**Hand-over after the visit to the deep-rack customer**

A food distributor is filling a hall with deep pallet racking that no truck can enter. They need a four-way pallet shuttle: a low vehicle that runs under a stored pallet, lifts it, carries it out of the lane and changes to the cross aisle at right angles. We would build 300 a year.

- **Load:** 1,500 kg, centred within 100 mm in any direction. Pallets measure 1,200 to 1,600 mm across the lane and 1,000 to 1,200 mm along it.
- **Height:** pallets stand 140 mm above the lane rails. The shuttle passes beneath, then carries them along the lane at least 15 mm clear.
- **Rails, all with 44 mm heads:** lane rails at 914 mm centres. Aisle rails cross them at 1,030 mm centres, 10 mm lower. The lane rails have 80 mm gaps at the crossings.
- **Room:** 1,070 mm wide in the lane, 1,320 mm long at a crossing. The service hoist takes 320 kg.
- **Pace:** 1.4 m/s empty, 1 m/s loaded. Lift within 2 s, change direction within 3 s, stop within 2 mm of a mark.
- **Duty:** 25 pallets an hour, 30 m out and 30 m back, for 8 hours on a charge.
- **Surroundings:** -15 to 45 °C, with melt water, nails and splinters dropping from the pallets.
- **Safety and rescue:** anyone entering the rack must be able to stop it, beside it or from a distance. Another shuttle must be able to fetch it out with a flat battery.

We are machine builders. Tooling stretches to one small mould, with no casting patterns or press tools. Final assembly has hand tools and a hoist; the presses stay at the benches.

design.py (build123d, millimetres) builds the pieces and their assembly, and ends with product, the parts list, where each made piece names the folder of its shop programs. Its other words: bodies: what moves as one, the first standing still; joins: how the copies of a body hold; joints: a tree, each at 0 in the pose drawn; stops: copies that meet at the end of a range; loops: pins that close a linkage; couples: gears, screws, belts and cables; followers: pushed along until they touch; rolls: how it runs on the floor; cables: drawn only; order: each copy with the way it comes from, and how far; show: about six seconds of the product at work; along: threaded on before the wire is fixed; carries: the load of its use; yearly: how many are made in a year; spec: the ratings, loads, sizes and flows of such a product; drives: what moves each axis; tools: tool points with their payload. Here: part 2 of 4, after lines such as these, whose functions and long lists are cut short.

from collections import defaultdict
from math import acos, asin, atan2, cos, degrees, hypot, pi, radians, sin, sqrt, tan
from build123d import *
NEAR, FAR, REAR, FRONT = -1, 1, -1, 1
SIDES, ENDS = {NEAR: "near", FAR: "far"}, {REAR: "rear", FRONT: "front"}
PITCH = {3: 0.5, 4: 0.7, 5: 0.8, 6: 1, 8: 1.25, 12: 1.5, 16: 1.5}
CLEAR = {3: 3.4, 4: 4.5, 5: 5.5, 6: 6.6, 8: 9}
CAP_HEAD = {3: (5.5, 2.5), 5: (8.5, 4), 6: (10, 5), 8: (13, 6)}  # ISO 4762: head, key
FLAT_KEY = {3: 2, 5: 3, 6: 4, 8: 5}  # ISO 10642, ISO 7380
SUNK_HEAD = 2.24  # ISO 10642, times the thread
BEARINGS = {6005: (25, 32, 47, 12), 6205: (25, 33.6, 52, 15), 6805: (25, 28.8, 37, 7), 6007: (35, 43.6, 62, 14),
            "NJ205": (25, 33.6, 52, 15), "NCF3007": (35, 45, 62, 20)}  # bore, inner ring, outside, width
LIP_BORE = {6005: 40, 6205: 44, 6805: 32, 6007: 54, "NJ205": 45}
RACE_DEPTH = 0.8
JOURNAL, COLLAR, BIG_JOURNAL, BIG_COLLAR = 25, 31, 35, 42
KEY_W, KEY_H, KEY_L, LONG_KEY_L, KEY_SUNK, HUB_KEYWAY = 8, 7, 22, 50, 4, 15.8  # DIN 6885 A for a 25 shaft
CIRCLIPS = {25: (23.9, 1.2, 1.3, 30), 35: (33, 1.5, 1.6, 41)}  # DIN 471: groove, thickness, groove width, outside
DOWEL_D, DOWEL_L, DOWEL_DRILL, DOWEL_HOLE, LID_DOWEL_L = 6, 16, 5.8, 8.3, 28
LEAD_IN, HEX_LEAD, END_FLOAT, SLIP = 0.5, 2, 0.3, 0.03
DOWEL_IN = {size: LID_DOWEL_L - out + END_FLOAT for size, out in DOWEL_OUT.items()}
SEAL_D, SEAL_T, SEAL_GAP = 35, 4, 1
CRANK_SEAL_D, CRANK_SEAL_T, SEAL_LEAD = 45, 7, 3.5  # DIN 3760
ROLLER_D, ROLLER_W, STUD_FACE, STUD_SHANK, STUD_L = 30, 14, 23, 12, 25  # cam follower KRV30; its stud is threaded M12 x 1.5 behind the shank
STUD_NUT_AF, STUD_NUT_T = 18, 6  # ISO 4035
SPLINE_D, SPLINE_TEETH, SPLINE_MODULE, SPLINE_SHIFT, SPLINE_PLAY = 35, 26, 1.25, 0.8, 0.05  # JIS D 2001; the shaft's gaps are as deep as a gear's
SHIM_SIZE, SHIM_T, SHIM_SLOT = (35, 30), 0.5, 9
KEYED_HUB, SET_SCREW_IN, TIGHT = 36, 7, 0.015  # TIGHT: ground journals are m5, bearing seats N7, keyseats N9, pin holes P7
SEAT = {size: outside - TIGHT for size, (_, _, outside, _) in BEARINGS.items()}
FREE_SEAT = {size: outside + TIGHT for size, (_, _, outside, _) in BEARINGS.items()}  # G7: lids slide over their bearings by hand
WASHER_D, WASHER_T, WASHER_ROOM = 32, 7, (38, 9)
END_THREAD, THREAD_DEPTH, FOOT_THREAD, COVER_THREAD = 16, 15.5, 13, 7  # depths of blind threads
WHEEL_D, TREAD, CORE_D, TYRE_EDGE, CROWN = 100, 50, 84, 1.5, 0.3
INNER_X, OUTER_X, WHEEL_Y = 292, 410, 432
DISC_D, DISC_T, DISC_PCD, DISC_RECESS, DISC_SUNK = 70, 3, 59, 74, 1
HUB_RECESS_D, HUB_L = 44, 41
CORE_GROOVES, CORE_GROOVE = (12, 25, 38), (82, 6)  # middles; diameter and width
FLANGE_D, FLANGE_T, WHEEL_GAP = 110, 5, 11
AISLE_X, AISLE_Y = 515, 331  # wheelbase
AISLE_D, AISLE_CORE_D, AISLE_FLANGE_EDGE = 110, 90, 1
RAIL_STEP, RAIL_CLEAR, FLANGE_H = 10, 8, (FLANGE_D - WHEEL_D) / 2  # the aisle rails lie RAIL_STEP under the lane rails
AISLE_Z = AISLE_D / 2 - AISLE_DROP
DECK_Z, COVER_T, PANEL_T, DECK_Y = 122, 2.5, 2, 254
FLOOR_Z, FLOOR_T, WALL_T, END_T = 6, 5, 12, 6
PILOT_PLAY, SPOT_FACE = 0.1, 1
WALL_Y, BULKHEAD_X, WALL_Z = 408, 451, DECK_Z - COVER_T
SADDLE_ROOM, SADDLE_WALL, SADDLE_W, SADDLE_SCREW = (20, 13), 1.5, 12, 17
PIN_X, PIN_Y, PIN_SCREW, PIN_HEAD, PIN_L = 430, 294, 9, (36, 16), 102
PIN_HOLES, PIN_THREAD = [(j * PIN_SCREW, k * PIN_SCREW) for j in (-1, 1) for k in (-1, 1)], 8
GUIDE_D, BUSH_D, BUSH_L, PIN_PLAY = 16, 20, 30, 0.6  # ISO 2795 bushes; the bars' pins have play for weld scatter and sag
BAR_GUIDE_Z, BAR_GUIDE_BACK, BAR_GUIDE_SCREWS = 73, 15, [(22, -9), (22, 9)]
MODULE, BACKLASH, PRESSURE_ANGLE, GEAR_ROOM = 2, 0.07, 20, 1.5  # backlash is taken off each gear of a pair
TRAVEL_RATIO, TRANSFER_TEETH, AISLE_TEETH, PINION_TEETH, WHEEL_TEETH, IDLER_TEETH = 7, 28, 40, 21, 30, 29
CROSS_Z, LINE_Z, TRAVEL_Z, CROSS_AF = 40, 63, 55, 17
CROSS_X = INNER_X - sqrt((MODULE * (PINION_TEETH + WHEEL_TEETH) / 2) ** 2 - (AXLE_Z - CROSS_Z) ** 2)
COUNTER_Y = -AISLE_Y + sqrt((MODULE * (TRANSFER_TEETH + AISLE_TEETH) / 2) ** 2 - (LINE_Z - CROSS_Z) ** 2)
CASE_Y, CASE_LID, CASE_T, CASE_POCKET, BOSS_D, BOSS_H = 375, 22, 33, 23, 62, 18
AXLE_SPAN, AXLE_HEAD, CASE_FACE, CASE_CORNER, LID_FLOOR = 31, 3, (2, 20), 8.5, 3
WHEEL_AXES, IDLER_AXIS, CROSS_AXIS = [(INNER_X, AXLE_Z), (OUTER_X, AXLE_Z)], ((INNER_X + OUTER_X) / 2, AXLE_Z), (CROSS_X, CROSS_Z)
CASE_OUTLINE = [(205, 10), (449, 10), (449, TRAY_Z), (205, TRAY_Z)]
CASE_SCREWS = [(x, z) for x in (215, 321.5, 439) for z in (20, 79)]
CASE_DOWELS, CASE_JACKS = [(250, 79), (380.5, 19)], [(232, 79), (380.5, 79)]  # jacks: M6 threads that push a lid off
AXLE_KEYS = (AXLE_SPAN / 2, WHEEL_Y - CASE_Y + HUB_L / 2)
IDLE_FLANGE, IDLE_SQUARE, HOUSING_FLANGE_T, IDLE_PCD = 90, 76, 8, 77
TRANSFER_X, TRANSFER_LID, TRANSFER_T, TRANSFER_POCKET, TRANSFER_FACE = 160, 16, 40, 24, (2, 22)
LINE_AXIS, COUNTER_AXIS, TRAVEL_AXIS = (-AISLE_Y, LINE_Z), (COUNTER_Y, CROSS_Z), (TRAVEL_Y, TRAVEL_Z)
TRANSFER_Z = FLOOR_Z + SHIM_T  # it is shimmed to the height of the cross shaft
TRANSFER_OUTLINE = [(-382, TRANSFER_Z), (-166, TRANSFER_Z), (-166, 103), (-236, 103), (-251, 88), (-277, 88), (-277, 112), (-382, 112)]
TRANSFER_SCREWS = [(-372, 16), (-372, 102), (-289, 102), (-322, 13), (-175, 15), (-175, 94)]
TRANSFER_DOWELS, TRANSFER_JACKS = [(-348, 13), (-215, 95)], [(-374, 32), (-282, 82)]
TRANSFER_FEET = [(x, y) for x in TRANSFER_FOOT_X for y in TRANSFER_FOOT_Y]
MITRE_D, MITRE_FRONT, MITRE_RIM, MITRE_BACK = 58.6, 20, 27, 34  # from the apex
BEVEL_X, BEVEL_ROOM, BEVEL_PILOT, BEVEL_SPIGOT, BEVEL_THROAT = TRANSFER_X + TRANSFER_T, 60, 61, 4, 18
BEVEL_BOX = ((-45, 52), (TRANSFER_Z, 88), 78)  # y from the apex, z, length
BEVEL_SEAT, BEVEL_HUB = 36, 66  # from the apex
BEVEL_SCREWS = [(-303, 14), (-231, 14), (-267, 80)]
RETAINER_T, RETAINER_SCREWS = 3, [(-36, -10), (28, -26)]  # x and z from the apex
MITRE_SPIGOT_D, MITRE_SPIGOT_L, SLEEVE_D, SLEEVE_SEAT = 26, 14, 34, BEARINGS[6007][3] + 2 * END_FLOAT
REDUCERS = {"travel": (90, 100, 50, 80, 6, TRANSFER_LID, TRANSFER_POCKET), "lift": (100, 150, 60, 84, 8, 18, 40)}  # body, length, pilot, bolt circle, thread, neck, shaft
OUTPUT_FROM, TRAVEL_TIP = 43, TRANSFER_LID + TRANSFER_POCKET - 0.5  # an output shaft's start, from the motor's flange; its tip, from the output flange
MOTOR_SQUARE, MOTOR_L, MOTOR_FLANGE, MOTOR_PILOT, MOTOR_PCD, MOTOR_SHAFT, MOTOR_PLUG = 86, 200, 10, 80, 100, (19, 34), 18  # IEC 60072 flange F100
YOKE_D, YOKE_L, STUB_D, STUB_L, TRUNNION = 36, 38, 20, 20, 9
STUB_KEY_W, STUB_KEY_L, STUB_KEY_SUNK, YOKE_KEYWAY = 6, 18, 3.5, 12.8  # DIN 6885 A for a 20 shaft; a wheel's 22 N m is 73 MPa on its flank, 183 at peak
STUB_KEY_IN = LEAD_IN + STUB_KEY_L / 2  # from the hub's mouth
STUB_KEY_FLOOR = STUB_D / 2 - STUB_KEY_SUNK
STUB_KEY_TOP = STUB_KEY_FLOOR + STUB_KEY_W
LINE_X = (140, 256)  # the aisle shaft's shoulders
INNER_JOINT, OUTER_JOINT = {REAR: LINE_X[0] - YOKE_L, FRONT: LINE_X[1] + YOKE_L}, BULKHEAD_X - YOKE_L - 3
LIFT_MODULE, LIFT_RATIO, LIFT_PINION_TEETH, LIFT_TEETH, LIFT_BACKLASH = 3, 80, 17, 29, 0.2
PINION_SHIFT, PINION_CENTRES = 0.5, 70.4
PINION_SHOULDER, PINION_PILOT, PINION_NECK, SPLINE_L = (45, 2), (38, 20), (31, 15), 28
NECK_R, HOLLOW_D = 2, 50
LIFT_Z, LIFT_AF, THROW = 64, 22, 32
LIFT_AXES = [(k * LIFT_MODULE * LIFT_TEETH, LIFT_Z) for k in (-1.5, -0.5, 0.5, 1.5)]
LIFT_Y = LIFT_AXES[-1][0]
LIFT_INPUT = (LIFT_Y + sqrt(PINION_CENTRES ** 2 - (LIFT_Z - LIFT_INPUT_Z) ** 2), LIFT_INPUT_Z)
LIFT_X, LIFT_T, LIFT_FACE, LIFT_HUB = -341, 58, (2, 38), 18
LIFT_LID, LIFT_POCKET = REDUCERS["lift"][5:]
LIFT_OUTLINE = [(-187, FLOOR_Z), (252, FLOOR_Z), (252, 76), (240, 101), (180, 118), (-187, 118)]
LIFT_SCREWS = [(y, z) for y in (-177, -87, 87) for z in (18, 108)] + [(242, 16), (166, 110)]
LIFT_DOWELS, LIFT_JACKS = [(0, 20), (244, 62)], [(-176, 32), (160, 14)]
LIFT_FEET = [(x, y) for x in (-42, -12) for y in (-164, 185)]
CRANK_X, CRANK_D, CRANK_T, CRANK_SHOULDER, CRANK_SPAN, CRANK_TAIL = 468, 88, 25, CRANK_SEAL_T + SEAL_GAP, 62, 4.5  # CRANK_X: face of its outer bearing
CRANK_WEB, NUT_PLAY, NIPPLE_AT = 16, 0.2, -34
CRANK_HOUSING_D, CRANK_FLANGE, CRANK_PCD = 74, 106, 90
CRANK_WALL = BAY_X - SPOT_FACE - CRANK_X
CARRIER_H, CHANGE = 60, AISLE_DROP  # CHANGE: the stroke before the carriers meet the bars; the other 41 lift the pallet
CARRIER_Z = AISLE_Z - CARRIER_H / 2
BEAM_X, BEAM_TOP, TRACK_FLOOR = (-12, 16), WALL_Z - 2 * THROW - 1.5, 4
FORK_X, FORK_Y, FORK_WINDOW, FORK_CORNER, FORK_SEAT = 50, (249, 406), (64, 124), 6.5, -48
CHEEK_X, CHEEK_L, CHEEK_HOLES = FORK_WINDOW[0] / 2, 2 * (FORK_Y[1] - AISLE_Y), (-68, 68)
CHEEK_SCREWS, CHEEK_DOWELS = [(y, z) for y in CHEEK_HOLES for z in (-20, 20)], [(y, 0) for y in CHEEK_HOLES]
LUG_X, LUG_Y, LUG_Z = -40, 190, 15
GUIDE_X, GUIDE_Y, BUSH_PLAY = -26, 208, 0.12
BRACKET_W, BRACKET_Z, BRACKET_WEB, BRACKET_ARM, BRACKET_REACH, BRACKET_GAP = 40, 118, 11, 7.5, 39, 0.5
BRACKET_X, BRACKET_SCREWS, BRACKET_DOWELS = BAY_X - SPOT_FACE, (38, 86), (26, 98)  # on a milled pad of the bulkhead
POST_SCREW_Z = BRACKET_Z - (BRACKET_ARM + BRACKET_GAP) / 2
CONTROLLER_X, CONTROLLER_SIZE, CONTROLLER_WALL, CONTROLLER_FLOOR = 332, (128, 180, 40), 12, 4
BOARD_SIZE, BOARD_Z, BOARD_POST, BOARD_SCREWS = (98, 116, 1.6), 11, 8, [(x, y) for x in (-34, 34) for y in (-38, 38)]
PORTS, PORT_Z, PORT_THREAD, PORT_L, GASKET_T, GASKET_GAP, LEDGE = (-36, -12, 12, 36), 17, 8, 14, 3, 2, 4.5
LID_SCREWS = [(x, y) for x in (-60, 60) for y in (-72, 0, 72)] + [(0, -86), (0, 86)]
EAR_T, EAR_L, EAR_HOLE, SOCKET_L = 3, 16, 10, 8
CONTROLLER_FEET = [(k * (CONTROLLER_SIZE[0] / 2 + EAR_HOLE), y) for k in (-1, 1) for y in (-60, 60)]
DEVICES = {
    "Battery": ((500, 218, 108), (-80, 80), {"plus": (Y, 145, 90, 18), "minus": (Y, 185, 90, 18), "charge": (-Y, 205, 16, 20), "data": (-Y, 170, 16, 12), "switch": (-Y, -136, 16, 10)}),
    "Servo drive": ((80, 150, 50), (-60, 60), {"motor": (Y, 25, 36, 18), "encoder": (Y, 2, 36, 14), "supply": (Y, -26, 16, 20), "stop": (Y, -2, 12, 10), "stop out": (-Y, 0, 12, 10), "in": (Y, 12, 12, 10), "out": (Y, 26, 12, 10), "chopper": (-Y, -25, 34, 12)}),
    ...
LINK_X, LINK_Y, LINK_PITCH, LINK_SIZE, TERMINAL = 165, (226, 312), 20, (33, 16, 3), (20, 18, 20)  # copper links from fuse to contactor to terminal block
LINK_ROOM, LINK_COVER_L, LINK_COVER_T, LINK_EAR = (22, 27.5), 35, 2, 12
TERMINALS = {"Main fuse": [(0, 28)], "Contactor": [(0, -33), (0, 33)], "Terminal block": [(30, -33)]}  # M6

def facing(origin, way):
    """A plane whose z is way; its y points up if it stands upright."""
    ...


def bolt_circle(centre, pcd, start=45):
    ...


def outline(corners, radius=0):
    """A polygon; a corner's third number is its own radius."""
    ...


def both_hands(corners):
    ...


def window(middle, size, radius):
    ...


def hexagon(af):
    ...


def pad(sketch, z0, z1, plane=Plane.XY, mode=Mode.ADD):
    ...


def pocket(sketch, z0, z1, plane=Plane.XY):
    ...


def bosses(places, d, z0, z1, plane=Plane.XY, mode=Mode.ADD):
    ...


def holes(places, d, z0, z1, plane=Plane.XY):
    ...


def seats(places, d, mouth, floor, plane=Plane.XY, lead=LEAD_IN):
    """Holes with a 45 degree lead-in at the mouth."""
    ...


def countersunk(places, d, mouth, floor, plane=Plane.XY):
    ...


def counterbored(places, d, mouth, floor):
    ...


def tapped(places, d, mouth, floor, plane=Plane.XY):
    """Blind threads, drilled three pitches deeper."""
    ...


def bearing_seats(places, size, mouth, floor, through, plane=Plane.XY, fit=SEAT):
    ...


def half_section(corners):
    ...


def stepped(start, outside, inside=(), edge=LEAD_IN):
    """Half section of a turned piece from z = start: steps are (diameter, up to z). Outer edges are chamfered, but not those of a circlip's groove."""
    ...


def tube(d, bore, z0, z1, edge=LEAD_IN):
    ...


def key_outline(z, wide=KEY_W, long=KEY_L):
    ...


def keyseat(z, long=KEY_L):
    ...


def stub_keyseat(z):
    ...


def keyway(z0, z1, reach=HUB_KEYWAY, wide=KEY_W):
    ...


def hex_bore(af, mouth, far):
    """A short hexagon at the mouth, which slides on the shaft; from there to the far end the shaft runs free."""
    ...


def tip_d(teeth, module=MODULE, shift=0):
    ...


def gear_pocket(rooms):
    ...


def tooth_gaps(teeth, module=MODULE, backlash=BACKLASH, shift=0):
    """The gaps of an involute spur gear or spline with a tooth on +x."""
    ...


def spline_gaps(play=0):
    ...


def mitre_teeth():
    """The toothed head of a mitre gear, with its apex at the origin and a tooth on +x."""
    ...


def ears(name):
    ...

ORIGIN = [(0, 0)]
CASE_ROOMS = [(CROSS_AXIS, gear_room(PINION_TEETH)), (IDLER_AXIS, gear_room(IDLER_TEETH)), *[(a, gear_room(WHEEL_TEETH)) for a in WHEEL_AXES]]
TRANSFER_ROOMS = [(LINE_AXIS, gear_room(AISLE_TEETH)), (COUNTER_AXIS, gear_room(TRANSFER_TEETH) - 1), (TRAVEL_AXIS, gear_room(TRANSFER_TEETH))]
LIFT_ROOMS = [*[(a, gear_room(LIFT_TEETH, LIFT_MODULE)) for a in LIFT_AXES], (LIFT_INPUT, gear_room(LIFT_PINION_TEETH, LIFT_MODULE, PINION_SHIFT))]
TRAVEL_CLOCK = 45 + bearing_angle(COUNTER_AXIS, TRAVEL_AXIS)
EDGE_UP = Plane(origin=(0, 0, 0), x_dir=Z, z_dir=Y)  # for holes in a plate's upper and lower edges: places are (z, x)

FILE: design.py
def make_bar_pin():
    with BuildPart() as part:
        revolve(stepped(-PIN_L, [(GUIDE_D - PIN_PLAY, -PIN_HEAD[1]), (PIN_HEAD[0], 0)]), Axis.Z)
        tapped(ORIGIN, 8, -PIN_L, END_THREAD - PIN_L)
        tapped(PIN_HOLES, 5, 0, -PIN_THREAD)
    return part.part


def bar_guide_outline():
    return window((8, 0), (46, BUSH_L), 3)


def make_bar_guide():
    """The pin slides along y; z runs from the pin to the bulkhead."""
    reach = BULKHEAD_X - PIN_X
    with BuildPart() as part:
        pad(bar_guide_outline(), -BAR_GUIDE_BACK, reach)
        seats(ORIGIN, BUSH_D, BUSH_L / 2, -BUSH_L / 2, EDGE_UP)
        holes(BAR_GUIDE_SCREWS, CLEAR[6], -BAR_GUIDE_BACK, reach)
    return part.part


# ---------------------------------------------------------------- wheels

def make_wheel_core():
    """The rim is grooved and knurled, so that the tyre can neither walk nor turn."""
    root, wide = CORE_GROOVE
    rim = [step for z in CORE_GROOVES for step in ((CORE_D, z - wide / 2), (root, z + wide / 2))]
    with BuildPart() as part:
        revolve(stepped(0, [*rim, (CORE_D, TREAD)], [(JOURNAL + SLIP, HUB_L), (HUB_RECESS_D, TREAD - DISC_SUNK), (DISC_RECESS, TREAD)]), Axis.Z)
        keyway(0, HUB_L)
        tapped(bolt_circle((0, 0), DISC_PCD, 0), 3, TREAD - DISC_SUNK, TREAD - DISC_SUNK - COVER_THREAD)
    return part.part


def make_tyre():
    """Polyurethane of 95 Shore A."""
    inner, outer, z0, z1 = CORE_D / 2, WHEEL_D / 2, LEAD_IN, TREAD - LEAD_IN
    root, wide = CORE_GROOVE
    with BuildPart() as part:
        revolve(half_section([(inner, z0), (outer - TYRE_EDGE, z0), (outer - CROWN, z0 + TYRE_EDGE), (outer, TREAD / 2), (outer - CROWN, z1 - TYRE_EDGE), (outer - TYRE_EDGE, z1), (inner, z1)]), Axis.Z)
        for z in CORE_GROOVES:
            revolve(tube(CORE_D, root, z - wide / 2, z + wide / 2, 0), Axis.Z)
    return part.part


def make_hub_disc():
    with BuildPart() as part:
        bosses(ORIGIN, DISC_D, 0, DISC_T)
        countersunk(bolt_circle((0, 0), DISC_PCD, 0), 3, DISC_T, 0)
    return part.part


def guide_flange(tread, edge):
    """Its rim is bevelled on the rail's side; on a lane axle a shaft seal runs on its hub."""
    bore, rim, hub = (JOURNAL + SLIP) / 2, tread / 2 + FLANGE_H, WHEEL_GAP - FLANGE_T
    with BuildPart() as part:
        revolve(half_section([(bore + LEAD_IN, 0), (COLLAR / 2, 0), (SEAL_D / 2, SEAL_GAP), (SEAL_D / 2, hub), (rim - edge, hub), (rim, hub + edge), (rim, WHEEL_GAP - 1), (tread / 2, WHEEL_GAP),
                              (bore + LEAD_IN, WHEEL_GAP), (bore, WHEEL_GAP - LEAD_IN), (bore, LEAD_IN)]), Axis.Z)
        keyway(0, WHEEL_GAP)
    return part.part


def make_guide_flange():
    return guide_flange(WHEEL_D, LEAD_IN)


def make_aisle_flange():
    return guide_flange(AISLE_D, AISLE_FLANGE_EDGE)


def spacer(length):
    with BuildPart() as part:
        revolve(tube(COLLAR, JOURNAL + 0.1, 0, length, 0.3), Axis.Z)
    return part.part


def make_wheel_spacer():
    """A shaft seal runs on it."""
    bore = (JOURNAL + SLIP) / 2
    half = [(bore, LEAD_IN), (bore + LEAD_IN, 0), (COLLAR / 2, 0), (SEAL_D / 2, SEAL_GAP)]
    with BuildPart() as part:
        revolve(half_section(half + [(r, WHEEL_GAP - z) for r, z in reversed(half)]), Axis.Z)
    return part.part


def make_bearing_spacer():
    return spacer(AXLE_SPAN)


def make_fork_spacer():
    return spacer(-FORK_SEAT - BEARINGS[6005][3] - TREAD / 2)


def make_end_washer():
    with BuildPart() as part:
        revolve(stepped(0, [(WASHER_D, WASHER_T)]), Axis.Z)
        countersunk(ORIGIN, 8, WASHER_T, 0)
    return part.part


def make_lane_axle():
    """z = 0 is the inner bearing's outer face. The end screw draws wheel, bearings and gear against the head."""
    wide, tip = BEARINGS[6205][3], WHEEL_Y - CASE_Y + HUB_L - 1
    with BuildPart() as part:
        revolve(stepped(-wide - AXLE_HEAD, [(COLLAR, -wide), (JOURNAL + TIGHT, AXLE_SPAN + wide), (JOURNAL - SLIP, tip)]), Axis.Z)
        for z in AXLE_KEYS:
            keyseat(z)
        tapped(ORIGIN, 8, tip, tip - END_THREAD)
    return part.part


def grooved(d, face):
    """Steps for a circlip that bears on what lies above z = face."""
    groove, _, wide, _ = CIRCLIPS[d]
    return [(d, face - wide), (groove, face)]


FORK_KEY = (LONG_KEY_L - TREAD) / 2 - WHEEL_GAP + 1
STUB_Z = OUTER_JOINT + YOKE_L - AISLE_X
STUB_KEY = STUB_Z - STUB_KEY_IN


def fork_axle(driven):
    """One key drives guide flange and wheel; the end screw draws them, the spacer and both bearings against the head."""
    tip = -FORK_SEAT - 1
    steps = [(COLLAR, FORK_SEAT), (JOURNAL + TIGHT, FORK_SEAT + BEARINGS[6005][3]), (JOURNAL - TIGHT, tip)]
    with BuildPart() as part:
        revolve(stepped(STUB_Z - STUB_L, [(STUB_D - SLIP, -FORK_X), *steps]) if driven else stepped(-FORK_X, steps), Axis.Z)
        keyseat(FORK_KEY, LONG_KEY_L)
        tapped(ORIGIN, 8, tip, tip - END_THREAD)
        if driven:
            pocket(stub_keyseat(STUB_KEY), STUB_KEY_FLOOR, STUB_D / 2, Plane.YZ)
    return part.part


def make_aisle_axle():
    return fork_axle(driven=False)


def make_aisle_drive_axle():
    return fork_axle(driven=True)


def make_idle_housing():
    wide, top = BEARINGS[6205][3], CASE_T + BOSS_H
    with BuildPart() as part:
        revolve(stepped(-wide, [(BOSS_D, CASE_T - HOUSING_FLANGE_T), (IDLE_FLANGE, CASE_T), (BOSS_D - PILOT_PLAY, top)], [(SEAT[6205], END_FLOAT), (LIP_BORE["NJ205"], AXLE_SPAN), (SEAT["NJ205"], top)]), Axis.Z)
        pad(window((0, 0), (IDLE_SQUARE, IDLE_SQUARE), 0), -wide, top, mode=Mode.INTERSECT)
        holes(bolt_circle((0, 0), IDLE_PCD), CLEAR[6], CASE_T - HOUSING_FLANGE_T, CASE_T)
    return part.part


# ---------------------------------------------------------------- wheel cases

def wheel_case(side):
    """z = 0 is the joint with the lid, and z points out of the shuttle."""
    with BuildPart() as part:
        pad(outline(CASE_OUTLINE, CASE_CORNER), 0, CASE_T)
        bosses(WHEEL_AXES, BOSS_D - PILOT_PLAY, CASE_T, CASE_T + BOSS_H)
        chamfer(part.edges().group_by(Axis.Z)[-1], LEAD_IN)
        pocket(gear_pocket(CASE_ROOMS), 0, CASE_POCKET)
        bearing_seats(WHEEL_AXES, "NJ205", CASE_POCKET, AXLE_SPAN + BEARINGS["NJ205"][3], CASE_T + BOSS_H)
        seats(WHEEL_AXES, LIP_BORE["NJ205"], CASE_T + BOSS_H, CASE_T + BOSS_H - SEAL_T)
        bearing_seats([IDLER_AXIS, CROSS_AXIS], 6805, CASE_POCKET, CASE_POCKET + BEARINGS[6805][3], CASE_T)
        holes(CASE_SCREWS, CLEAR[8], 0, CASE_T)
        seats(CASE_DOWELS, DOWEL_D - TIGHT, 0, DOWEL_IN[6205])
        if side == FAR:
            mirror(about=Plane.YZ, mode=Mode.REPLACE)
    return part.part


def wheel_case_lid(side):
    with BuildPart() as part:
        pad(outline(CASE_OUTLINE, CASE_CORNER), -CASE_LID, 0)
        big, small = -BEARINGS[6205][3] - END_FLOAT, -BEARINGS[6805][3] - END_FLOAT
        bearing_seats(WHEEL_AXES, 6205, 0, big, LID_FLOOR - CASE_LID, fit=FREE_SEAT)
        bearing_seats([IDLER_AXIS], 6805, 0, small, LID_FLOOR - CASE_LID, fit=FREE_SEAT)
        bearing_seats([CROSS_AXIS], 6805, 0, small, -CASE_LID, fit=FREE_SEAT)
        counterbored(CASE_SCREWS, 8, -CASE_LID, 0)
        seats(CASE_DOWELS, DOWEL_D + SLIP, 0, -CASE_LID)
        holes(CASE_JACKS, 6, -CASE_LID, 0)
        if side == FAR:
            mirror(about=Plane.YZ, mode=Mode.REPLACE)
    return part.part


def make_near_wheel_case():
    return wheel_case(NEAR)


def make_far_wheel_case():
    return wheel_case(FAR)


def make_near_case_lid():
    return wheel_case_lid(NEAR)


def make_far_case_lid():
    return wheel_case_lid(FAR)


def keyed_gear(teeth, face, length):
    """Its hubs taper, so that they touch only the bearings' inner rings."""
    with BuildPart() as part:
        revolve(half_section([(0, 0), (COLLAR / 2, 0), (KEYED_HUB / 2, 1.5), (KEYED_HUB / 2, length - 1.5), (COLLAR / 2, length), (0, length)]), Axis.Z)
        revolve(stepped(face[0], [(tip_d(teeth), face[1])]), Axis.Z)
        for mouth in (0, length):
            seats(ORIGIN, JOURNAL, mouth, length / 2)
        keyway(0, length)
        pocket(tooth_gaps(teeth), *face)
    return part.part


def journal_gear(teeth, face, length, bearing, af=0, module=MODULE, backlash=BACKLASH, hub=0):
    """A gear with a journal at each end, a hexagon bore if a shaft passes through, and a longer hub for a set screw."""
    bore, ring, _, wide = BEARINGS[bearing]
    bore, shoulder = bore + TIGHT, int(ring)
    with BuildPart() as part:
        revolve(stepped(-wide, [(bore, 0), (shoulder, face[0]), (tip_d(teeth, module), face[1]), (shoulder, length), (bore, length + wide + hub)]), Axis.Z)
        if af:
            hex_bore(af, length + wide + hub, -wide)
        if hub:
            holes([(0, length + wide + hub - SET_SCREW_IN)], 6, -bore, bore, Plane.YZ)
        pocket(tooth_gaps(teeth, module, backlash), *face)
    return part.part


def make_wheel_gear():
    return keyed_gear(WHEEL_TEETH, CASE_FACE, AXLE_SPAN)


def make_idler_gear():
    return journal_gear(IDLER_TEETH, CASE_FACE, CASE_POCKET, 6805)


def make_lane_pinion():
    return journal_gear(PINION_TEETH, CASE_FACE, CASE_POCKET, 6805, CROSS_AF)


CROSS_L = 2 * (CASE_Y + CASE_POCKET + BEARINGS[6805][3])


def hex_shaft(af, length):
    with BuildPart() as part:
        pad(Rot(0, 0, 30) * hexagon(af), -length / 2, length / 2)
    return part.part


def make_cross_shaft():
    return hex_shaft(CROSS_AF, CROSS_L)


# ---------------------------------------------------------------- transfer case

def make_transfer_case():
    """z = 0 is the joint with the lid, and z points to the front."""
    with BuildPart() as part:
        pad(outline(TRANSFER_OUTLINE, CASE_CORNER), 0, TRANSFER_T)
        bosses([COUNTER_AXIS], BEVEL_PILOT - SLIP, TRANSFER_T, TRANSFER_T + BEVEL_SPIGOT)
        pocket(gear_pocket(TRANSFER_ROOMS), 0, TRANSFER_POCKET)
        bearing_seats([LINE_AXIS, COUNTER_AXIS], 6005, TRANSFER_POCKET, TRANSFER_POCKET + BEARINGS[6005][3], TRANSFER_T + BEVEL_SPIGOT)
        holes([TRAVEL_AXIS], WASHER_ROOM[0], TRANSFER_POCKET, TRANSFER_POCKET + WASHER_ROOM[1])
        counterbored(BEVEL_SCREWS, 6, 0, TRANSFER_T)
        tapped(TRANSFER_SCREWS, 6, 0, THREAD_DEPTH)
        seats(TRANSFER_DOWELS, DOWEL_D - TIGHT, 0, DOWEL_IN[6005])
        tapped(TRANSFER_FEET, 6, TRANSFER_Z, TRANSFER_Z + FOOT_THREAD, EDGE_UP)
    return part.part


def lid_outline(corners):
    """A lid stays clear of the floor, on which its case stands."""
    return outline([(y, max(z, corners[0][1] + 0.5)) for y, z in corners], CASE_CORNER)


def make_transfer_lid():
    _, _, pilot, pcd, thread, _, _ = REDUCERS["travel"]
    with BuildPart() as part:
        pad(lid_outline(TRANSFER_OUTLINE), -TRANSFER_LID, 0)
        bearing_seats([LINE_AXIS, COUNTER_AXIS], 6005, 0, -BEARINGS[6005][3] - END_FLOAT, -TRANSFER_LID, fit=FREE_SEAT)
        seats([TRAVEL_AXIS], pilot, -TRANSFER_LID, 0)
        counterbored(bolt_circle(TRAVEL_AXIS, pcd, TRAVEL_CLOCK), thread, 0, -TRANSFER_LID)
        holes(TRANSFER_SCREWS, CLEAR[6], -TRANSFER_LID, 0)
        seats(TRANSFER_DOWELS, DOWEL_D + SLIP, 0, -TRANSFER_LID)
        holes(TRANSFER_JACKS, 6, -TRANSFER_LID, 0)
    return part.part


def bevel_outline():
    (y0, y1), (z0, z1), _ = BEVEL_BOX
    return window(((y0 + y1) / 2, (z0 + z1) / 2 - CROSS_Z), (y1 - y0, z1 - z0), 1)


BEVEL_HOLES = [(y - COUNTER_Y, z - CROSS_Z) for y, z in BEVEL_SCREWS]


def make_bevel_housing():
    """About the mitre gears' apex: the pinion comes in along z, the cross shaft runs along x."""
    (y0, y1), _, length = BEVEL_BOX
    back = BEVEL_X - CROSS_X
    with BuildPart() as part:
        pad(bevel_outline(), back, back + length)
        seats(ORIGIN, BEVEL_PILOT, back, -BEVEL_THROAT)
        holes(ORIGIN, BEVEL_ROOM, y0, BEVEL_SEAT, Plane.YZ)
        seats(ORIGIN, FREE_SEAT[6007], y0, y0 + SLEEVE_SEAT, Plane.YZ)
        bearing_seats(ORIGIN, 6005, BEVEL_SEAT, BEVEL_SEAT + BEARINGS[6005][3], y1, Plane.YZ)
        tapped(BEVEL_HOLES, 6, back, back + THREAD_DEPTH)
        tapped([(z, x) for x, z in RETAINER_SCREWS], 5, y0, y0 + COVER_THREAD, Plane.YZ)
    return part.part


def make_bearing_retainer():
    """It keeps the bevel housing's large bearing in, and is open above for the aisle shaft."""
    with BuildPart() as part:
        pad(outline([(-41.5, -32), (35, -32), (35, 10), (-41.5, 10)], 3), 0, RETAINER_T)
        pocket(window((0, LIP_BORE[6007] / 2), (LIP_BORE[6007], 2 * LIP_BORE[6007]), LIP_BORE[6007] / 2 - 0.5), 0, RETAINER_T)
        holes(RETAINER_SCREWS, CLEAR[5], 0, RETAINER_T)
    return part.part


def make_transfer_gear():
    return keyed_gear(TRANSFER_TEETH, TRANSFER_FACE, TRANSFER_POCKET)


def make_aisle_gear():
    return keyed_gear(AISLE_TEETH, TRANSFER_FACE, TRANSFER_POCKET)


MITRE_KEY = TRANSFER_X + TRANSFER_POCKET / 2 - CROSS_X


def make_mitre_pinion():
    wide, joint = BEARINGS[6005][3], TRANSFER_X - CROSS_X
    with BuildPart() as part:
        mitre_teeth()
        revolve(stepped(joint - wide - 3.5, [*grooved(JOURNAL, joint - wide), (JOURNAL + TIGHT, joint + TRANSFER_POCKET + wide), (COLLAR, -MITRE_RIM)]), Axis.Z)
        keyseat(MITRE_KEY)
    return part.part


def make_mitre_wheel():
    with BuildPart() as part:
        mitre_teeth()
        revolve(stepped(-BEVEL_HUB, [*grooved(JOURNAL, -BEVEL_SEAT - BEARINGS[6005][3]), (JOURNAL + TIGHT, -BEVEL_SEAT), (COLLAR, -MITRE_RIM)]), Axis.Z)
        revolve(stepped(-MITRE_RIM, [(MITRE_SPIGOT_D + 2 * TIGHT, MITRE_SPIGOT_L - MITRE_FRONT)]), Axis.Z)
        hex_bore(CROSS_AF, -BEVEL_HUB, 0)
        holes([(0, SET_SCREW_IN - BEVEL_HUB)], 4, 0, JOURNAL, Plane.YZ)
    return part.part


SLEEVE_L = MITRE_FRONT - BEVEL_BOX[0][0] - END_FLOAT


def make_mitre_sleeve():
    """Pressed on the mitre wheel's spigot, it is the wheel's second journal; the cross shaft passes through it freely."""
    wide = BEARINGS[6007][3]
    with BuildPart() as part:
        revolve(stepped(0, [(BIG_JOURNAL + TIGHT, wide), (BIG_COLLAR, wide + 3), (SLEEVE_D, SLEEVE_L)], [(MITRE_SPIGOT_D, SLEEVE_L)]), Axis.Z)
    return part.part


LINE_KEYS = (LINE_X[0] - TRANSFER_X - STUB_KEY_IN, LINE_X[1] - TRANSFER_X + STUB_KEY_IN)


def make_aisle_shaft():
    wide = BEARINGS[6005][3]
    rear, front = (x - TRANSFER_X for x in LINE_X)
    with BuildPart() as part:
        revolve(stepped(rear - STUB_L, [(STUB_D - SLIP, rear), *grooved(JOURNAL, -wide), (JOURNAL + TIGHT, TRANSFER_POCKET + wide), (COLLAR, TRANSFER_T + 20), (JOURNAL - 1, front), (STUB_D - SLIP, front + STUB_L)]), Axis.Z)
        keyseat(TRANSFER_POCKET / 2)
        for z in LINE_KEYS:
            pocket(stub_keyseat(z), STUB_KEY_FLOOR, STUB_D / 2, Plane.YZ)
    return part.part


# ---------------------------------------------------------------- lift

PINION_SEAT = -LIFT_POCKET - BEARINGS["NJ205"][3]
PINION_FLOOR = PINION_SEAT - 1


def make_lift_case():
    """z = 0 is the joint with the lid, and z points to the front."""
    with BuildPart() as part:
        pad(outline(LIFT_OUTLINE, CASE_CORNER), -LIFT_T, 0)
        pocket(gear_pocket(LIFT_ROOMS), -LIFT_POCKET, 0)
        bearing_seats(LIFT_AXES, 6007, -LIFT_POCKET, -LIFT_POCKET - BEARINGS[6007][3], -LIFT_T)
        bearing_seats([LIFT_INPUT], "NJ205", -LIFT_POCKET, PINION_SEAT, PINION_FLOOR)
        tapped(LIFT_SCREWS, 6, 0, -THREAD_DEPTH)
        seats(LIFT_DOWELS, DOWEL_D - TIGHT, 0, -DOWEL_IN[6007])
        tapped(LIFT_FEET, 6, FLOOR_Z, FLOOR_Z + FOOT_THREAD, EDGE_UP)
    return part.part


def make_lift_lid():
    _, _, pilot, pcd, thread, _, _ = REDUCERS["lift"]
    with BuildPart() as part:
        pad(lid_outline(LIFT_OUTLINE), 0, LIFT_LID)
        bearing_seats(LIFT_AXES, 6007, 0, BEARINGS[6007][3] + END_FLOAT, LIFT_LID, fit=FREE_SEAT)
        seats([LIFT_INPUT], pilot, LIFT_LID, 0)
        counterbored(bolt_circle(LIFT_INPUT, pcd), thread, 0, LIFT_LID)
        holes(LIFT_SCREWS, CLEAR[6], 0, LIFT_LID)
        seats(LIFT_DOWELS, DOWEL_D + SLIP, 0, LIFT_LID)
        holes(LIFT_JACKS, 6, 0, LIFT_LID)
    return part.part


PILOT_END = -PINION_SHOULDER[1] - PINION_PILOT[1]
SPLINE_FACE = (PILOT_END - PINION_NECK[1] - SPLINE_L, PILOT_END - PINION_NECK[1])
SPLINE_CUT, SPLINE_TIP = (SPLINE_FACE[0], SPLINE_FACE[1] + NECK_R), SPLINE_D - 0.2 * SPLINE_MODULE


def pinion_blank(spline_tip):
    (shoulder, back), pilot, neck = PINION_SHOULDER, PINION_PILOT[0] + TIGHT, PINION_NECK[0] / 2
    with BuildPart() as part:
        revolve(stepped(SPLINE_FACE[0], [(spline_tip, PILOT_END), (pilot, -back), (shoulder, LIFT_FACE[0]), (tip_d(LIFT_PINION_TEETH, LIFT_MODULE, PINION_SHIFT), LIFT_FACE[1]),
                                         (COLLAR, LIFT_POCKET), (JOURNAL + TIGHT, -PINION_SEAT)]), Axis.Z)
        revolve(half_section([(neck, SPLINE_FACE[1], NECK_R), (pilot / 2 + LEAD_IN, SPLINE_FACE[1]), (pilot / 2 + LEAD_IN, PILOT_END + 2 * LEAD_IN), (pilot / 2 - LEAD_IN, PILOT_END), (neck, PILOT_END, NECK_R)]), Axis.Z, mode=Mode.SUBTRACT)
    return part.part

def make_lift_pinion():
    """Cut on its shaft, which plugs into the reducer: the pilot centres it, the spline drives it, and the hob runs out in the neck. z = 0 is the joint of lid and case."""
    blank = pinion_blank(SPLINE_TIP)
    with BuildPart() as part:
        add(blank)
        pocket(tooth_gaps(LIFT_PINION_TEETH, LIFT_MODULE, LIFT_BACKLASH, PINION_SHIFT), *LIFT_FACE)
        pocket(spline_gaps(SPLINE_PLAY), *SPLINE_CUT)
    return part.part


def make_lift_gear():
    return journal_gear(LIFT_TEETH, LIFT_FACE, LIFT_POCKET, 6007, LIFT_AF, LIFT_MODULE, LIFT_BACKLASH, LIFT_HUB)


def make_lift_idler():
    return journal_gear(LIFT_TEETH, LIFT_FACE, LIFT_POCKET, 6007, 0, LIFT_MODULE, LIFT_BACKLASH)


CRANK_FACE = CRANK_SHOULDER + CRANK_T
NUT_SEAT = CRANK_FACE - CRANK_WEB
LIFT_SHAFT_L = 2 * (CRANK_X + CRANK_FACE - 1)


def make_lift_shaft():
    return hex_shaft(LIFT_AF, LIFT_SHAFT_L)


def nut_step():
    """Its wall holds the follower's nut while the stud is tightened, to 22 N m."""
    return window((THROW - STUD_NUT_AF / 2 - NUT_PLAY + CRANK_D / 4, 0), (CRANK_D / 2, CRANK_D + 16), 11)


def make_crank():
    """The seal runs on its shoulder."""
    tail, land = -CRANK_SPAN - CRANK_TAIL, CRANK_SEAL_D / 2
    with BuildPart() as part:
        revolve(stepped(tail, [*grooved(BIG_JOURNAL, -CRANK_SPAN), (BIG_JOURNAL + TIGHT, CRANK_SHOULDER), (CRANK_D, CRANK_FACE)]), Axis.Z)
        revolve(half_section([(0, 0), (BIG_COLLAR / 2, 0), (land, SEAL_LEAD), (land, CRANK_SHOULDER), (0, CRANK_SHOULDER)]), Axis.Z)
        hex_bore(LIFT_AF, CRANK_FACE, tail)
        pocket(nut_step(), CRANK_SHOULDER, NUT_SEAT)
        seats([(THROW, 0)], 12, CRANK_FACE, NUT_SEAT)  # KRV30: reamed H7, right through
    return part.part


def make_crank_housing():
    """Grease goes in between the bearings, and out through the open rollers and under the seal's lip."""
    body, top = CRANK_HOUSING_D - PILOT_PLAY, CRANK_WALL + HOUSING_FLANGE_T
    with BuildPart() as part:
        revolve(stepped(-CRANK_SPAN, [(body, CRANK_WALL), (CRANK_FLANGE, top), (body, CRANK_SEAL_T)],
                        [(SEAT[6007], BEARINGS[6007][3] + END_FLOAT - CRANK_SPAN), (LIP_BORE[6007], -BEARINGS["NCF3007"][3]), (SEAT["NCF3007"], CRANK_SEAL_T)]), Axis.Z)
        holes(bolt_circle((0, 0), CRANK_PCD), 8, CRANK_WALL, top)
        holes([(NIPPLE_AT, 0)], 6, 0, body, EDGE_UP)
    return part.part


def carrier_plan():
    """The forks are open toward the shuttle's end."""
    (back, face), (y0, y1), (w0, w1) = BEAM_X, FORK_Y, (AISLE_Y + k * FORK_WINDOW[1] / 2 for k in (-1, 1))
    half = [(face, y0, 12), (CHEEK_X, y0), (CHEEK_X, w0), (-CHEEK_X, w0, FORK_CORNER), (-CHEEK_X, w1, FORK_CORNER), (CHEEK_X, w1), (CHEEK_X, y1),
            (-FORK_X, y1), (-FORK_X, y0), (LUG_X, y0, 8.5), (LUG_X, LUG_Y, 10), (back, LUG_Y, 10)]
    return outline(half + [(c[0], -c[1], *c[2:]) for c in reversed(half)], LEAD_IN)


def roller_track(side):
    """Its inner end stops the crank 3 degrees past either dead centre."""
    return window((side * (LIFT_Y + THROW / 2), LIFT_Z - THROW), (THROW + ROLLER_D + 3, ROLLER_D + 0.2), 10)


def lug_relief(side):
    """Room for the guide bracket's arms."""
    x0, x1, y0, y1 = -FORK_X - 12, BEAM_X[0], side * (LUG_Y - 22), side * FORK_Y[0]
    return outline([(x0, y0), (x1, y0), (x1, y1), (x0, y1)], 8.5)


def deck_relief():
    """The beam is lower than the forks, as it rises under the deck."""
    (back, face), y0, y1 = BEAM_X, FORK_Y[0] - 20, DECK_Y + 2.5
    half = [(face + 2, y0), (CHEEK_X + 12, y0), (CHEEK_X + 12, y1), (-FORK_X - 12, y1), (-FORK_X - 12, y0), (back - 2, y0)]
    return outline(half + [(x, -y) for x, y in reversed(half)], 10)


def on_forks(places):
    return [(side * AISLE_Y + y, AISLE_Z + z) for side in SIDES for y, z in places]


def make_carrier():
    top = CARRIER_Z + CARRIER_H
    with BuildPart() as part:
        pad(carrier_plan(), CARRIER_Z, top)
        pocket(deck_relief(), BEAM_TOP, top)
        for side in SIDES:
            for z0, z1 in ((CARRIER_Z, LUG_Z), (LUG_Z + BUSH_L, top)):
                pocket(lug_relief(side), z0, z1)
            seats([(GUIDE_X, side * GUIDE_Y)], BUSH_D, LUG_Z + BUSH_L, LUG_Z)
            pocket(roller_track(side), BEAM_X[0], TRACK_FLOOR, Plane.YZ)
        bearing_seats(on_forks(ORIGIN), 6005, -CHEEK_X, FORK_SEAT, -FORK_X, Plane.YZ)
        tapped(on_forks(CHEEK_SCREWS), 6, CHEEK_X, CHEEK_X - FOOT_THREAD, Plane.YZ)
        seats(on_forks(CHEEK_DOWELS), DOWEL_D - TIGHT, CHEEK_X, CHEEK_X - DOWEL_HOLE, Plane.YZ)
    return part.part


def cheek_outline():
    return window((0, 0), (CHEEK_L, CARRIER_H), 2)


def make_fork_cheek():
    """It comes off with its bearing, so that a wheel is changed with the carrier in place."""
    with BuildPart() as part:
        pad(cheek_outline(), CHEEK_X, FORK_X)
        bearing_seats(ORIGIN, 6005, CHEEK_X, END_FLOAT - FORK_SEAT, FORK_X)
        counterbored(CHEEK_SCREWS, 6, FORK_X, CHEEK_X)
        seats(CHEEK_DOWELS, DOWEL_D + SLIP, CHEEK_X, FORK_X)
    return part.part


BRACKET_POST = AISLE_X + GUIDE_X - BRACKET_X


def bracket_window(width, less, radius):
    return window((0, (FLOOR_Z + BRACKET_Z) / 2), (width, BRACKET_Z - FLOOR_Z - 2 * less), radius)


def make_guide_bracket():
    """z points away from the bulkhead."""
    with BuildPart() as part:
        pad(bracket_window(BRACKET_W, BRACKET_GAP, 2), 0, BRACKET_REACH)
        pocket(bracket_window(2 * BRACKET_W, BRACKET_ARM, 9), BRACKET_WEB, BRACKET_REACH)
        seats([(BRACKET_POST, 0)], GUIDE_D + SLIP, BRACKET_Z - BRACKET_GAP, FLOOR_Z, EDGE_UP)
        holes([(0, z) for z in BRACKET_SCREWS], 8, 0, BRACKET_WEB)
        seats([(0, z) for z in BRACKET_DOWELS], DOWEL_D + SLIP, 0, BRACKET_WEB)
        holes([(POST_SCREW_Z, BRACKET_POST)], 4, 0, BRACKET_W, Plane.YZ)
    return part.part


def make_guide_post():
    with BuildPart() as part:
        bosses(ORIGIN, GUIDE_D, FLOOR_Z, BRACKET_Z)
    return part.part


# ---------------------------------------------------------------- controller

def controller_room(wider=0):
    return window((0, 0), [s - 2 * (CONTROLLER_WALL - wider) for s in CONTROLLER_SIZE[:2]], 8.5 + wider)


def controller_outline():
    return window((0, 0), CONTROLLER_SIZE[:2], 8)


def controller_base():
    return window((0, 0), (CONTROLLER_SIZE[0] + 2 * EAR_L, CONTROLLER_SIZE[1]), 6)


def make_controller_case():
    _, width, high = CONTROLLER_SIZE
    with BuildPart() as part:
        pad(controller_base(), 0, EAR_T)
        pad(controller_outline(), 0, high)
        pocket(controller_room(), CONTROLLER_FLOOR, high)
        pocket(controller_room(LEDGE), high - GASKET_GAP, high)
        bosses(BOARD_SCREWS, BOARD_POST, CONTROLLER_FLOOR, BOARD_Z)
        tapped(BOARD_SCREWS, 3, BOARD_Z, BOARD_Z - COVER_THREAD)
        tapped(LID_SCREWS, 3, high, high - COVER_THREAD)
        holes(CONTROLLER_FEET, CLEAR[5], 0, EAR_T)
        for side in SIDES:  # M16 x 1.5 for M12 sockets to IEC 61076-2-101
            holes([(x, PORT_Z) for x in PORTS], 16, side * (width / 2 - CONTROLLER_WALL), side * width / 2, Plane.XZ)
    return part.part


def make_controller_lid():
    with BuildPart() as part:
        pad(window((0, 0), (CONTROLLER_SIZE[0] + 4, CONTROLLER_SIZE[1] + 4), 10), 0, COVER_T)
        countersunk(LID_SCREWS, 3, COVER_T, 0)
    return part.part


def make_controller_gasket():
    """Closed-cell EPDM on a ledge inside the screws; the lid seats on metal and squeezes it by a third."""
    with BuildPart() as part:
        pad(controller_room(LEDGE - 0.2), 0, GASKET_T)
        pocket(controller_room(), 0, GASKET_T)
    return part.part


def make_controller_board():
    with BuildPart() as part:
        pad(window((0, 0), BOARD_SIZE[:2], 0), 0, BOARD_SIZE[2])
        holes(BOARD_SCREWS, 3.2, 0, BOARD_SIZE[2])
    return part.part


LINK_HOLES = [(k * LINK_PITCH / 2, 0) for k in (-1, 1)]


def make_bus_link():
    with BuildPart() as part:
        pad(window((0, 0), LINK_SIZE[:2], 3), 0, LINK_SIZE[2])
        holes(LINK_HOLES, 7, 0, LINK_SIZE[2])
    return part.part


LINK_COVER_SCREWS = [(0, k * (LINK_ROOM[0] / 2 + LINK_COVER_T + LINK_EAR / 2)) for k in (-1, 1)]


def make_link_cover():
    """An insulating hood over a link, its screws and terminals; the cases of the two devices close its ends."""
    wide, high = LINK_ROOM
    wall = wide / 2 + LINK_COVER_T
    with BuildPart() as part:
        pad(outline(both_hands([(wall + LINK_EAR, 0), (wall + LINK_EAR, EAR_T), (wall, EAR_T, 1), (wall, high + LINK_COVER_T, 1 + LINK_COVER_T)])), -LINK_COVER_L / 2, LINK_COVER_L / 2, Plane.YZ)
        pocket(outline(both_hands([(wide / 2, 0), (wide / 2, high, 1)])), -LINK_COVER_L / 2, LINK_COVER_L / 2, Plane.YZ)
        holes(LINK_COVER_SCREWS, CLEAR[5], 0, EAR_T)
    return part.part


# ---------------------------------------------------------------- bought parts

def shank(d, length):
    return [(d / 2, 0.1 * d - length), (0.4 * d, -length), (0, -length)]


def make_cap_screw(d, length):
    head, key = CAP_HEAD[d]
    with BuildPart() as part:
        revolve(half_section([(0, d), (0.45 * head, d), (head / 2, 0.9 * d), (head / 2, 0), (d / 2, 0), *shank(d, length)]), Axis.Z)
        pocket(hexagon(key), 0.45 * d, d)
    return part.part


def make_sunk_screw(d, length):
    head = SUNK_HEAD * d / 2
    with BuildPart() as part:
        revolve(half_section([(0, 0), (head, 0), (d / 2, d / 2 - head), *shank(d, length)]), Axis.Z)
        pocket(hexagon(FLAT_KEY[d]), -0.44 * d, 0)
    return part.part


def make_button_screw():
    with BuildPart() as part:
        revolve(half_section([(0, 3.3), (2.6, 3.3), (4.2, 2.2), (5.25, 0.6), (5.25, 0), (3, 0), *shank(6, 16)]), Axis.Z)
        pocket(hexagon(FLAT_KEY[6]), 1.3, 3.3)
    return part.part


def make_set_screw(d):
    with BuildPart() as part:
        revolve(half_section([(0, 0), (d / 2, 0), *shank(d, d)]), Axis.Z)
        pocket(hexagon(d / 2), -0.39 * d, 0)
    return part.part


def make_pin(d, length):
    with BuildPart() as part:
        revolve(stepped(0, [(d, length)], edge=0.1 * d), Axis.Z)
    return part.part


def make_stud():
    with BuildPart() as part:
        revolve(stepped(0, [(4.6, 0.8), (4, 20)], edge=0), Axis.Z)
    return part.part


def make_lock_nut():
    with BuildPart() as part:
        pad(hexagon(7), 0, 3.2)
        bosses(ORIGIN, 6.6, 3.2, 5)
        holes(ORIGIN, 4, 0, 5)
    return part.part


def make_key(length):
    with BuildPart() as part:
        pad(key_outline(0, long=length), JOURNAL / 2 - KEY_SUNK, JOURNAL / 2 - KEY_SUNK + KEY_H, Plane.YZ)
    return part.part


def make_stub_key():
    with BuildPart() as part:
        pad(key_outline(0, STUB_KEY_W, STUB_KEY_L), STUB_KEY_FLOOR, STUB_KEY_TOP, Plane.YZ)
    return part.part


def make_circlip(d):
    groove, thick, _, outside = CIRCLIPS[d]
    with BuildPart() as part:
        revolve(tube(outside, groove, -thick, 0, 0), Axis.Z)
        pocket(window((d / 2, 0), (d / 2, 3), 0), -thick, 0)
    return part.part


def raceway(size, play=0):
    """The balls or rollers tie the rings together along the axis; an NJ bearing has one rib only, and its rings part the other way."""
    _, ring, _, wide = BEARINGS[size]
    rib, track = (ring + play, (wide + play) / 4), ring + play - 2 * RACE_DEPTH
    return [rib, (track, wide)] if size == "NJ205" else [rib, (track, (3 * wide - play) / 4), (ring + play, wide)]


def make_inner_ring(size):
    bore, _, _, wide = BEARINGS[size]
    with BuildPart() as part:
        revolve(stepped(0, raceway(size), [(bore, wide)]), Axis.Z)
    return part.part


def make_outer_ring(size):
    """With the balls or rollers, and the seals."""
    _, _, outside, wide = BEARINGS[size]
    with BuildPart() as part:
        revolve(stepped(0, [(outside, wide)], raceway(size, 0.1)), Axis.Z)
    return part.part


def make_shaft_seal(outside, shaft=SEAL_D, thick=SEAL_T):
    """Its lip points down."""
    lip, rim = shaft / 2, outside / 2
    with BuildPart() as part:
        revolve(half_section([(lip, 1), (lip + 1, 1), (lip + 2, thick - 1), (rim - 1.5, thick - 1), (rim - 1.5, 0), (rim, 0), (rim, thick), (lip + 1, thick), (lip, 1.5)]), Axis.Z)
    return part.part


def make_grease_nipple():
    with BuildPart() as part:
        revolve(half_section([(0, 10), (2, 10), (3.25, 7.5), (2.4, 6), (2.4, 0), (3, 0), *shank(6, 5.5)]), Axis.Z)
        pad(hexagon(7), 0, 3)
    return part.part


def make_shim():
    """The slot's round end is at the origin, and it is open toward +x."""
    length, _ = SHIM_SIZE
    with BuildPart() as part:
        pad(window((length / 2 - SHIM_SLOT, 0), SHIM_SIZE, 3), 0, SHIM_T)
        pocket(Rot(0, 0, -90) * key_outline((length - SHIM_SLOT) / 2, SHIM_SLOT, length), 0, SHIM_T)
    return part.part


def make_guide_bush():
    with BuildPart() as part:
        revolve(tube(BUSH_D + 3 * TIGHT, GUIDE_D + BUSH_PLAY, 0, BUSH_L), Axis.Z)
    return part.part


def make_follower_stud():
    with BuildPart() as part:
        revolve(stepped(-STUD_L, [(12, 0), (STUD_FACE, ROLLER_W + 1.2)]), Axis.Z)
        pocket(hexagon(6), ROLLER_W - 5, ROLLER_W + 1.2)
    return part.part


def make_follower_roller():
    with BuildPart() as part:
        revolve(tube(ROLLER_D, STUD_FACE + 0.1, 0.6, ROLLER_W + 0.6), Axis.Z)
    return part.part


def make_follower_nut():
    with BuildPart() as part:
        pad(hexagon(STUD_NUT_AF), 0, STUD_NUT_T)
        holes(ORIGIN, 12, 0, STUD_NUT_T)
    return part.part


def make_aisle_wheel_core():
    with BuildPart() as part:
        revolve(tube(AISLE_CORE_D, JOURNAL + SLIP, 0, TREAD), Axis.Z)
        keyway(0, TREAD)
    return part.part


def make_aisle_tyre():
    with BuildPart() as part:
        revolve(tube(AISLE_D, AISLE_CORE_D, 0, TREAD), Axis.Z)
    return part.part


def make_servo_motor():
    """z = 0 is the flange; brake and encoder are at the back."""
    half = MOTOR_SQUARE / 2
    with BuildPart() as part:
        pad(window((0, 0), (MOTOR_SQUARE, MOTOR_SQUARE), 7), -MOTOR_FLANGE, 0)
        pad(outline(both_hands([(19, -half), (half, -19), (half, 19), (19, half)]), 4), 30 - MOTOR_L, -MOTOR_FLANGE)
        revolve(stepped(-MOTOR_L, [(76, 35 - MOTOR_L)], edge=3), Axis.Z)
        bosses(ORIGIN, MOTOR_PILOT, 0, 3)
        bosses([(-MOTOR_PLUG, 0), (MOTOR_PLUG, 0)], 20, -MOTOR_L - SOCKET_L, -MOTOR_L)
        holes(ORIGIN, MOTOR_SHAFT[0] + 0.1, -150, 3)
        holes(bolt_circle((0, 0), MOTOR_PCD), CLEAR[6], -MOTOR_FLANGE, 0)
    return part.part


def make_motor_shaft():
    d, length = MOTOR_SHAFT
    with BuildPart() as part:
        revolve(stepped(-149, [(d, length)]), Axis.Z)
        pad(window((d / 2, 0), (5, 6), 0), 10, length - 2)
    return part.part


HOLLOW_END = LIFT_LID + SPLINE_FACE[0] - 8


def make_reducer(which, clock):
    """z = 0 is the output flange."""
    body, length, pilot, pcd, thread, _, _ = REDUCERS[which]
    with BuildPart() as part:
        pad(window((0, 0), (MOTOR_SQUARE, MOTOR_SQUARE), 7), -length, 24 - length)
        revolve(stepped(24 - length, [(body, 0), (pilot - SLIP, 5)]), Axis.Z)
        holes(ORIGIN, MOTOR_PILOT + SLIP, -length, 4 - length)
        holes(ORIGIN, 40.1, 5.9 - length, 40.1 - length)
        holes(ORIGIN, COLLAR + 0.1, -length, 5)
        if which == "lift":
            holes(ORIGIN, HOLLOW_D + 0.1, HOLLOW_END - 0.1, 5)
        holes(bolt_circle((0, 0), MOTOR_PCD), 6, -length, 14 - length)
        holes(bolt_circle((0, 0), pcd, clock), thread, -14, 0)
    return part.part


def reducer_threads(which, clock):
    _, length, _, pcd, thread, _, _ = REDUCERS[which]
    return [{"male": False, "d": d, "pitch": PITCH[d], "from": [x, y, z0], "to": [x, y, z1]}
            for d, circle, start, z0, z1 in ((6, MOTOR_PCD, 45, -length, 14 - length), (thread, pcd, clock, 0, -14)) for x, y in bolt_circle((0, 0), circle, start)]


def make_reducer_input():
    """z = 0 is the motor's flange."""
    d, length = MOTOR_SHAFT
    with BuildPart() as part:
        revolve(stepped(6, [(40, 40), (COLLAR, 42.8)]), Axis.Z)
        seats(ORIGIN, d + SLIP, 6, length + 2)
        pocket(window((d / 2, 0), (5.6, 6), 0), 6, length + 2)
    return part.part


def make_travel_output():
    with BuildPart() as part:
        revolve(stepped(OUTPUT_FROM - REDUCERS["travel"][1], [(COLLAR, TRANSFER_LID), (JOURNAL + TIGHT, TRAVEL_TIP)]), Axis.Z)
        pad(key_outline(TRANSFER_LID + TRANSFER_POCKET / 2), 0, JOURNAL / 2 - KEY_SUNK + KEY_H, Plane.YZ)
        holes(ORIGIN, 8, TRAVEL_TIP - END_THREAD, TRAVEL_TIP)
    return part.part


def make_lift_output():
    mouth, (z0, z1) = LIFT_LID - PINION_SHOULDER[1], (LIFT_LID + z for z in SPLINE_FACE)
    teeth = spline_gaps()
    with BuildSketch() as spline:
        Circle(SPLINE_D / 2)
        add(teeth, mode=Mode.SUBTRACT)
        Circle(SPLINE_D / 2 - SPLINE_MODULE)
    with BuildPart() as part:
        revolve(stepped(OUTPUT_FROM - REDUCERS["lift"][1], [(COLLAR, HOLLOW_END), (HOLLOW_D, mouth)]), Axis.Z)
        seats(ORIGIN, PINION_PILOT[0], mouth, z1)
        pocket(spline.sketch, z0 - 2, z1)
    return part.part


def fork(length):
    """A cardan fork: ears on x round the origin, hub along z."""
    bosses(ORIGIN, YOKE_D, -10, length)
    pad(outline(both_hands([(8, -8, 7.5), (8, 15), (YOKE_D, 15), (YOKE_D, length + 1)])), -YOKE_D, YOKE_D, Plane.YZ, Mode.INTERSECT)
    pocket(window((0, 0), (22, YOKE_D), 0), -10, 15)
    holes(ORIGIN, TRUNNION + 0.06, -YOKE_D, YOKE_D, Plane.YZ)


def make_cardan_yoke():
    with BuildPart() as part:
        fork(YOKE_L)
        seats(ORIGIN, STUB_D, YOKE_L, YOKE_L - STUB_L - 1)
        keyway(YOKE_L - STUB_L, YOKE_L, YOKE_KEYWAY, STUB_KEY_W)
        holes([(0, YOKE_L - STUB_KEY_IN)], 5, 0, YOKE_D, Plane.YZ)
    return part.part


def make_cardan_cross():
    with BuildPart() as part:
        for plane in (Plane.YZ, Plane.XZ):
            bosses(ORIGIN, TRUNNION, -17, 17, plane)
            bosses(ORIGIN, 12, -10.95, 10.95, plane)
        Box(16, 16, 14)
    return part.part


def cardan_span(end):
    return hypot(OUTER_JOINT - end * INNER_JOINT[end], LINE_Z - AISLE_Z)


def make_cardan_tube(end):
    length = cardan_span(end) - 34
    with BuildPart() as part:
        fork(25)
        bosses(ORIGIN, 28, 25, length)
        pocket(hexagon(17.1), 25, length)
    return part.part


def make_cardan_slip():
    with BuildPart() as part:
        fork(25)
        pad(hexagon(17), 25, 86)
    return part.part


def make_panel_socket():
    with BuildPart() as part:
        revolve(stepped(-PORT_THREAD, [(16, 0), (15, PORT_L)]), Axis.Z)
        pad(hexagon(19), 0, 3.5)
        revolve(tube(12, 8, 5, PORT_L, 0), Axis.Z, mode=Mode.SUBTRACT)
    return part.part


def make_cable_saddle():
    """Cables pass along x."""
    wide, high = SADDLE_ROOM
    with BuildPart() as part:
        pad(window((0, SADDLE_SCREW - 1), (SADDLE_W, SADDLE_W + 1), 0), 0, EAR_T)
        pad(outline(both_hands([(wide / 2 + SADDLE_WALL, 0), (wide / 2 + SADDLE_WALL, high + SADDLE_WALL, 4)])), -SADDLE_W / 2, SADDLE_W / 2, Plane.YZ)
        pocket(outline(both_hands([(wide / 2, 0), (wide / 2, high, 2.5)])), -SADDLE_W / 2, SADDLE_W / 2, Plane.YZ)
        holes([(0, SADDLE_SCREW)], CLEAR[5], 0, EAR_T)
    return part.part


def socket(name, label):
    """Root, direction, length and diameter of a device's socket. Those on its back reach through a wall."""
    (length, width, _), _, sockets = DEVICES[name]
    way, offset, high, d = sockets[label]
    if way.Z:
        return Vector(offset, high, 0), way, WALL_T + 2, d
    return (Vector(way.X * length / 2, offset, high) if way.X else Vector(offset, way.Y * width / 2, high)), way, SOCKET_L, d


def device(name, radius=3):
    """A device's case, with its ears, sockets and screw terminals."""
    (length, width, high), _, sockets = DEVICES[name]
    pad(window((0, 0), (length + 2 * EAR_L, width), 3), 0, EAR_T)
    pad(window((0, 0), (length, width), radius), 0, high)
    holes(ears(name), CLEAR[5], 0, EAR_T)
    for label in sockets:
        root, way, reach, d = socket(name, label)
        bosses(ORIGIN, d, -radius, reach, facing(root, way))
    for place in TERMINALS.get(name, ()):
        pad(window(place, TERMINAL[:2], 0), 0, TERMINAL[2])
        holes([place], 6, TERMINAL[2] - THREAD_DEPTH, TERMINAL[2])
    return length, width, high


def terminal_threads(name):
    return [{"male": False, "d": 6, "pitch": PITCH[6], "from": [x, y, TERMINAL[2]], "to": [x, y, TERMINAL[2] - THREAD_DEPTH]} for x, y in TERMINALS[name]]


def make_plain_device(name):
    with BuildPart() as part:
        device(name)
    return part.part


def make_finned_device(name):
    with BuildPart() as part:
        length, width, high = device(name)
        with Locations((0, 0, high)), GridLocations(8, 0, length // 8 - 1, 1):
            Box(4, width, 8, mode=Mode.SUBTRACT)
    return part.part


def make_battery():
    with BuildPart() as part:
        length, _, high = device("Battery", 6)
        for end in ENDS:  # finger grips
            pocket(window((end * (length / 2 - 40), 0), (30, 110), 10), high - 18, high)
    return part.part


def make_contactor():
    with BuildPart() as part:
        length, _, high = device("Contactor")
        revolve(tube(2 * length, length - 2, high / 2, high, 0), Axis.Z, mode=Mode.SUBTRACT)
    return part.part


def make_sunk_device(name, face, plate=FLOOR_T):
    """Its working face reaches through the plate that carries it."""
    with BuildPart() as part:
        device(name)
        pad(window((0, 0), face, 3), 0.5 - plate, 0)
    return part.part


def make_nosed_device(name, d, reach):
    with BuildPart() as part:
        device(name)
        revolve(stepped(-reach, [(d, 2)], edge=1.5), Axis.Z)
    return part.part
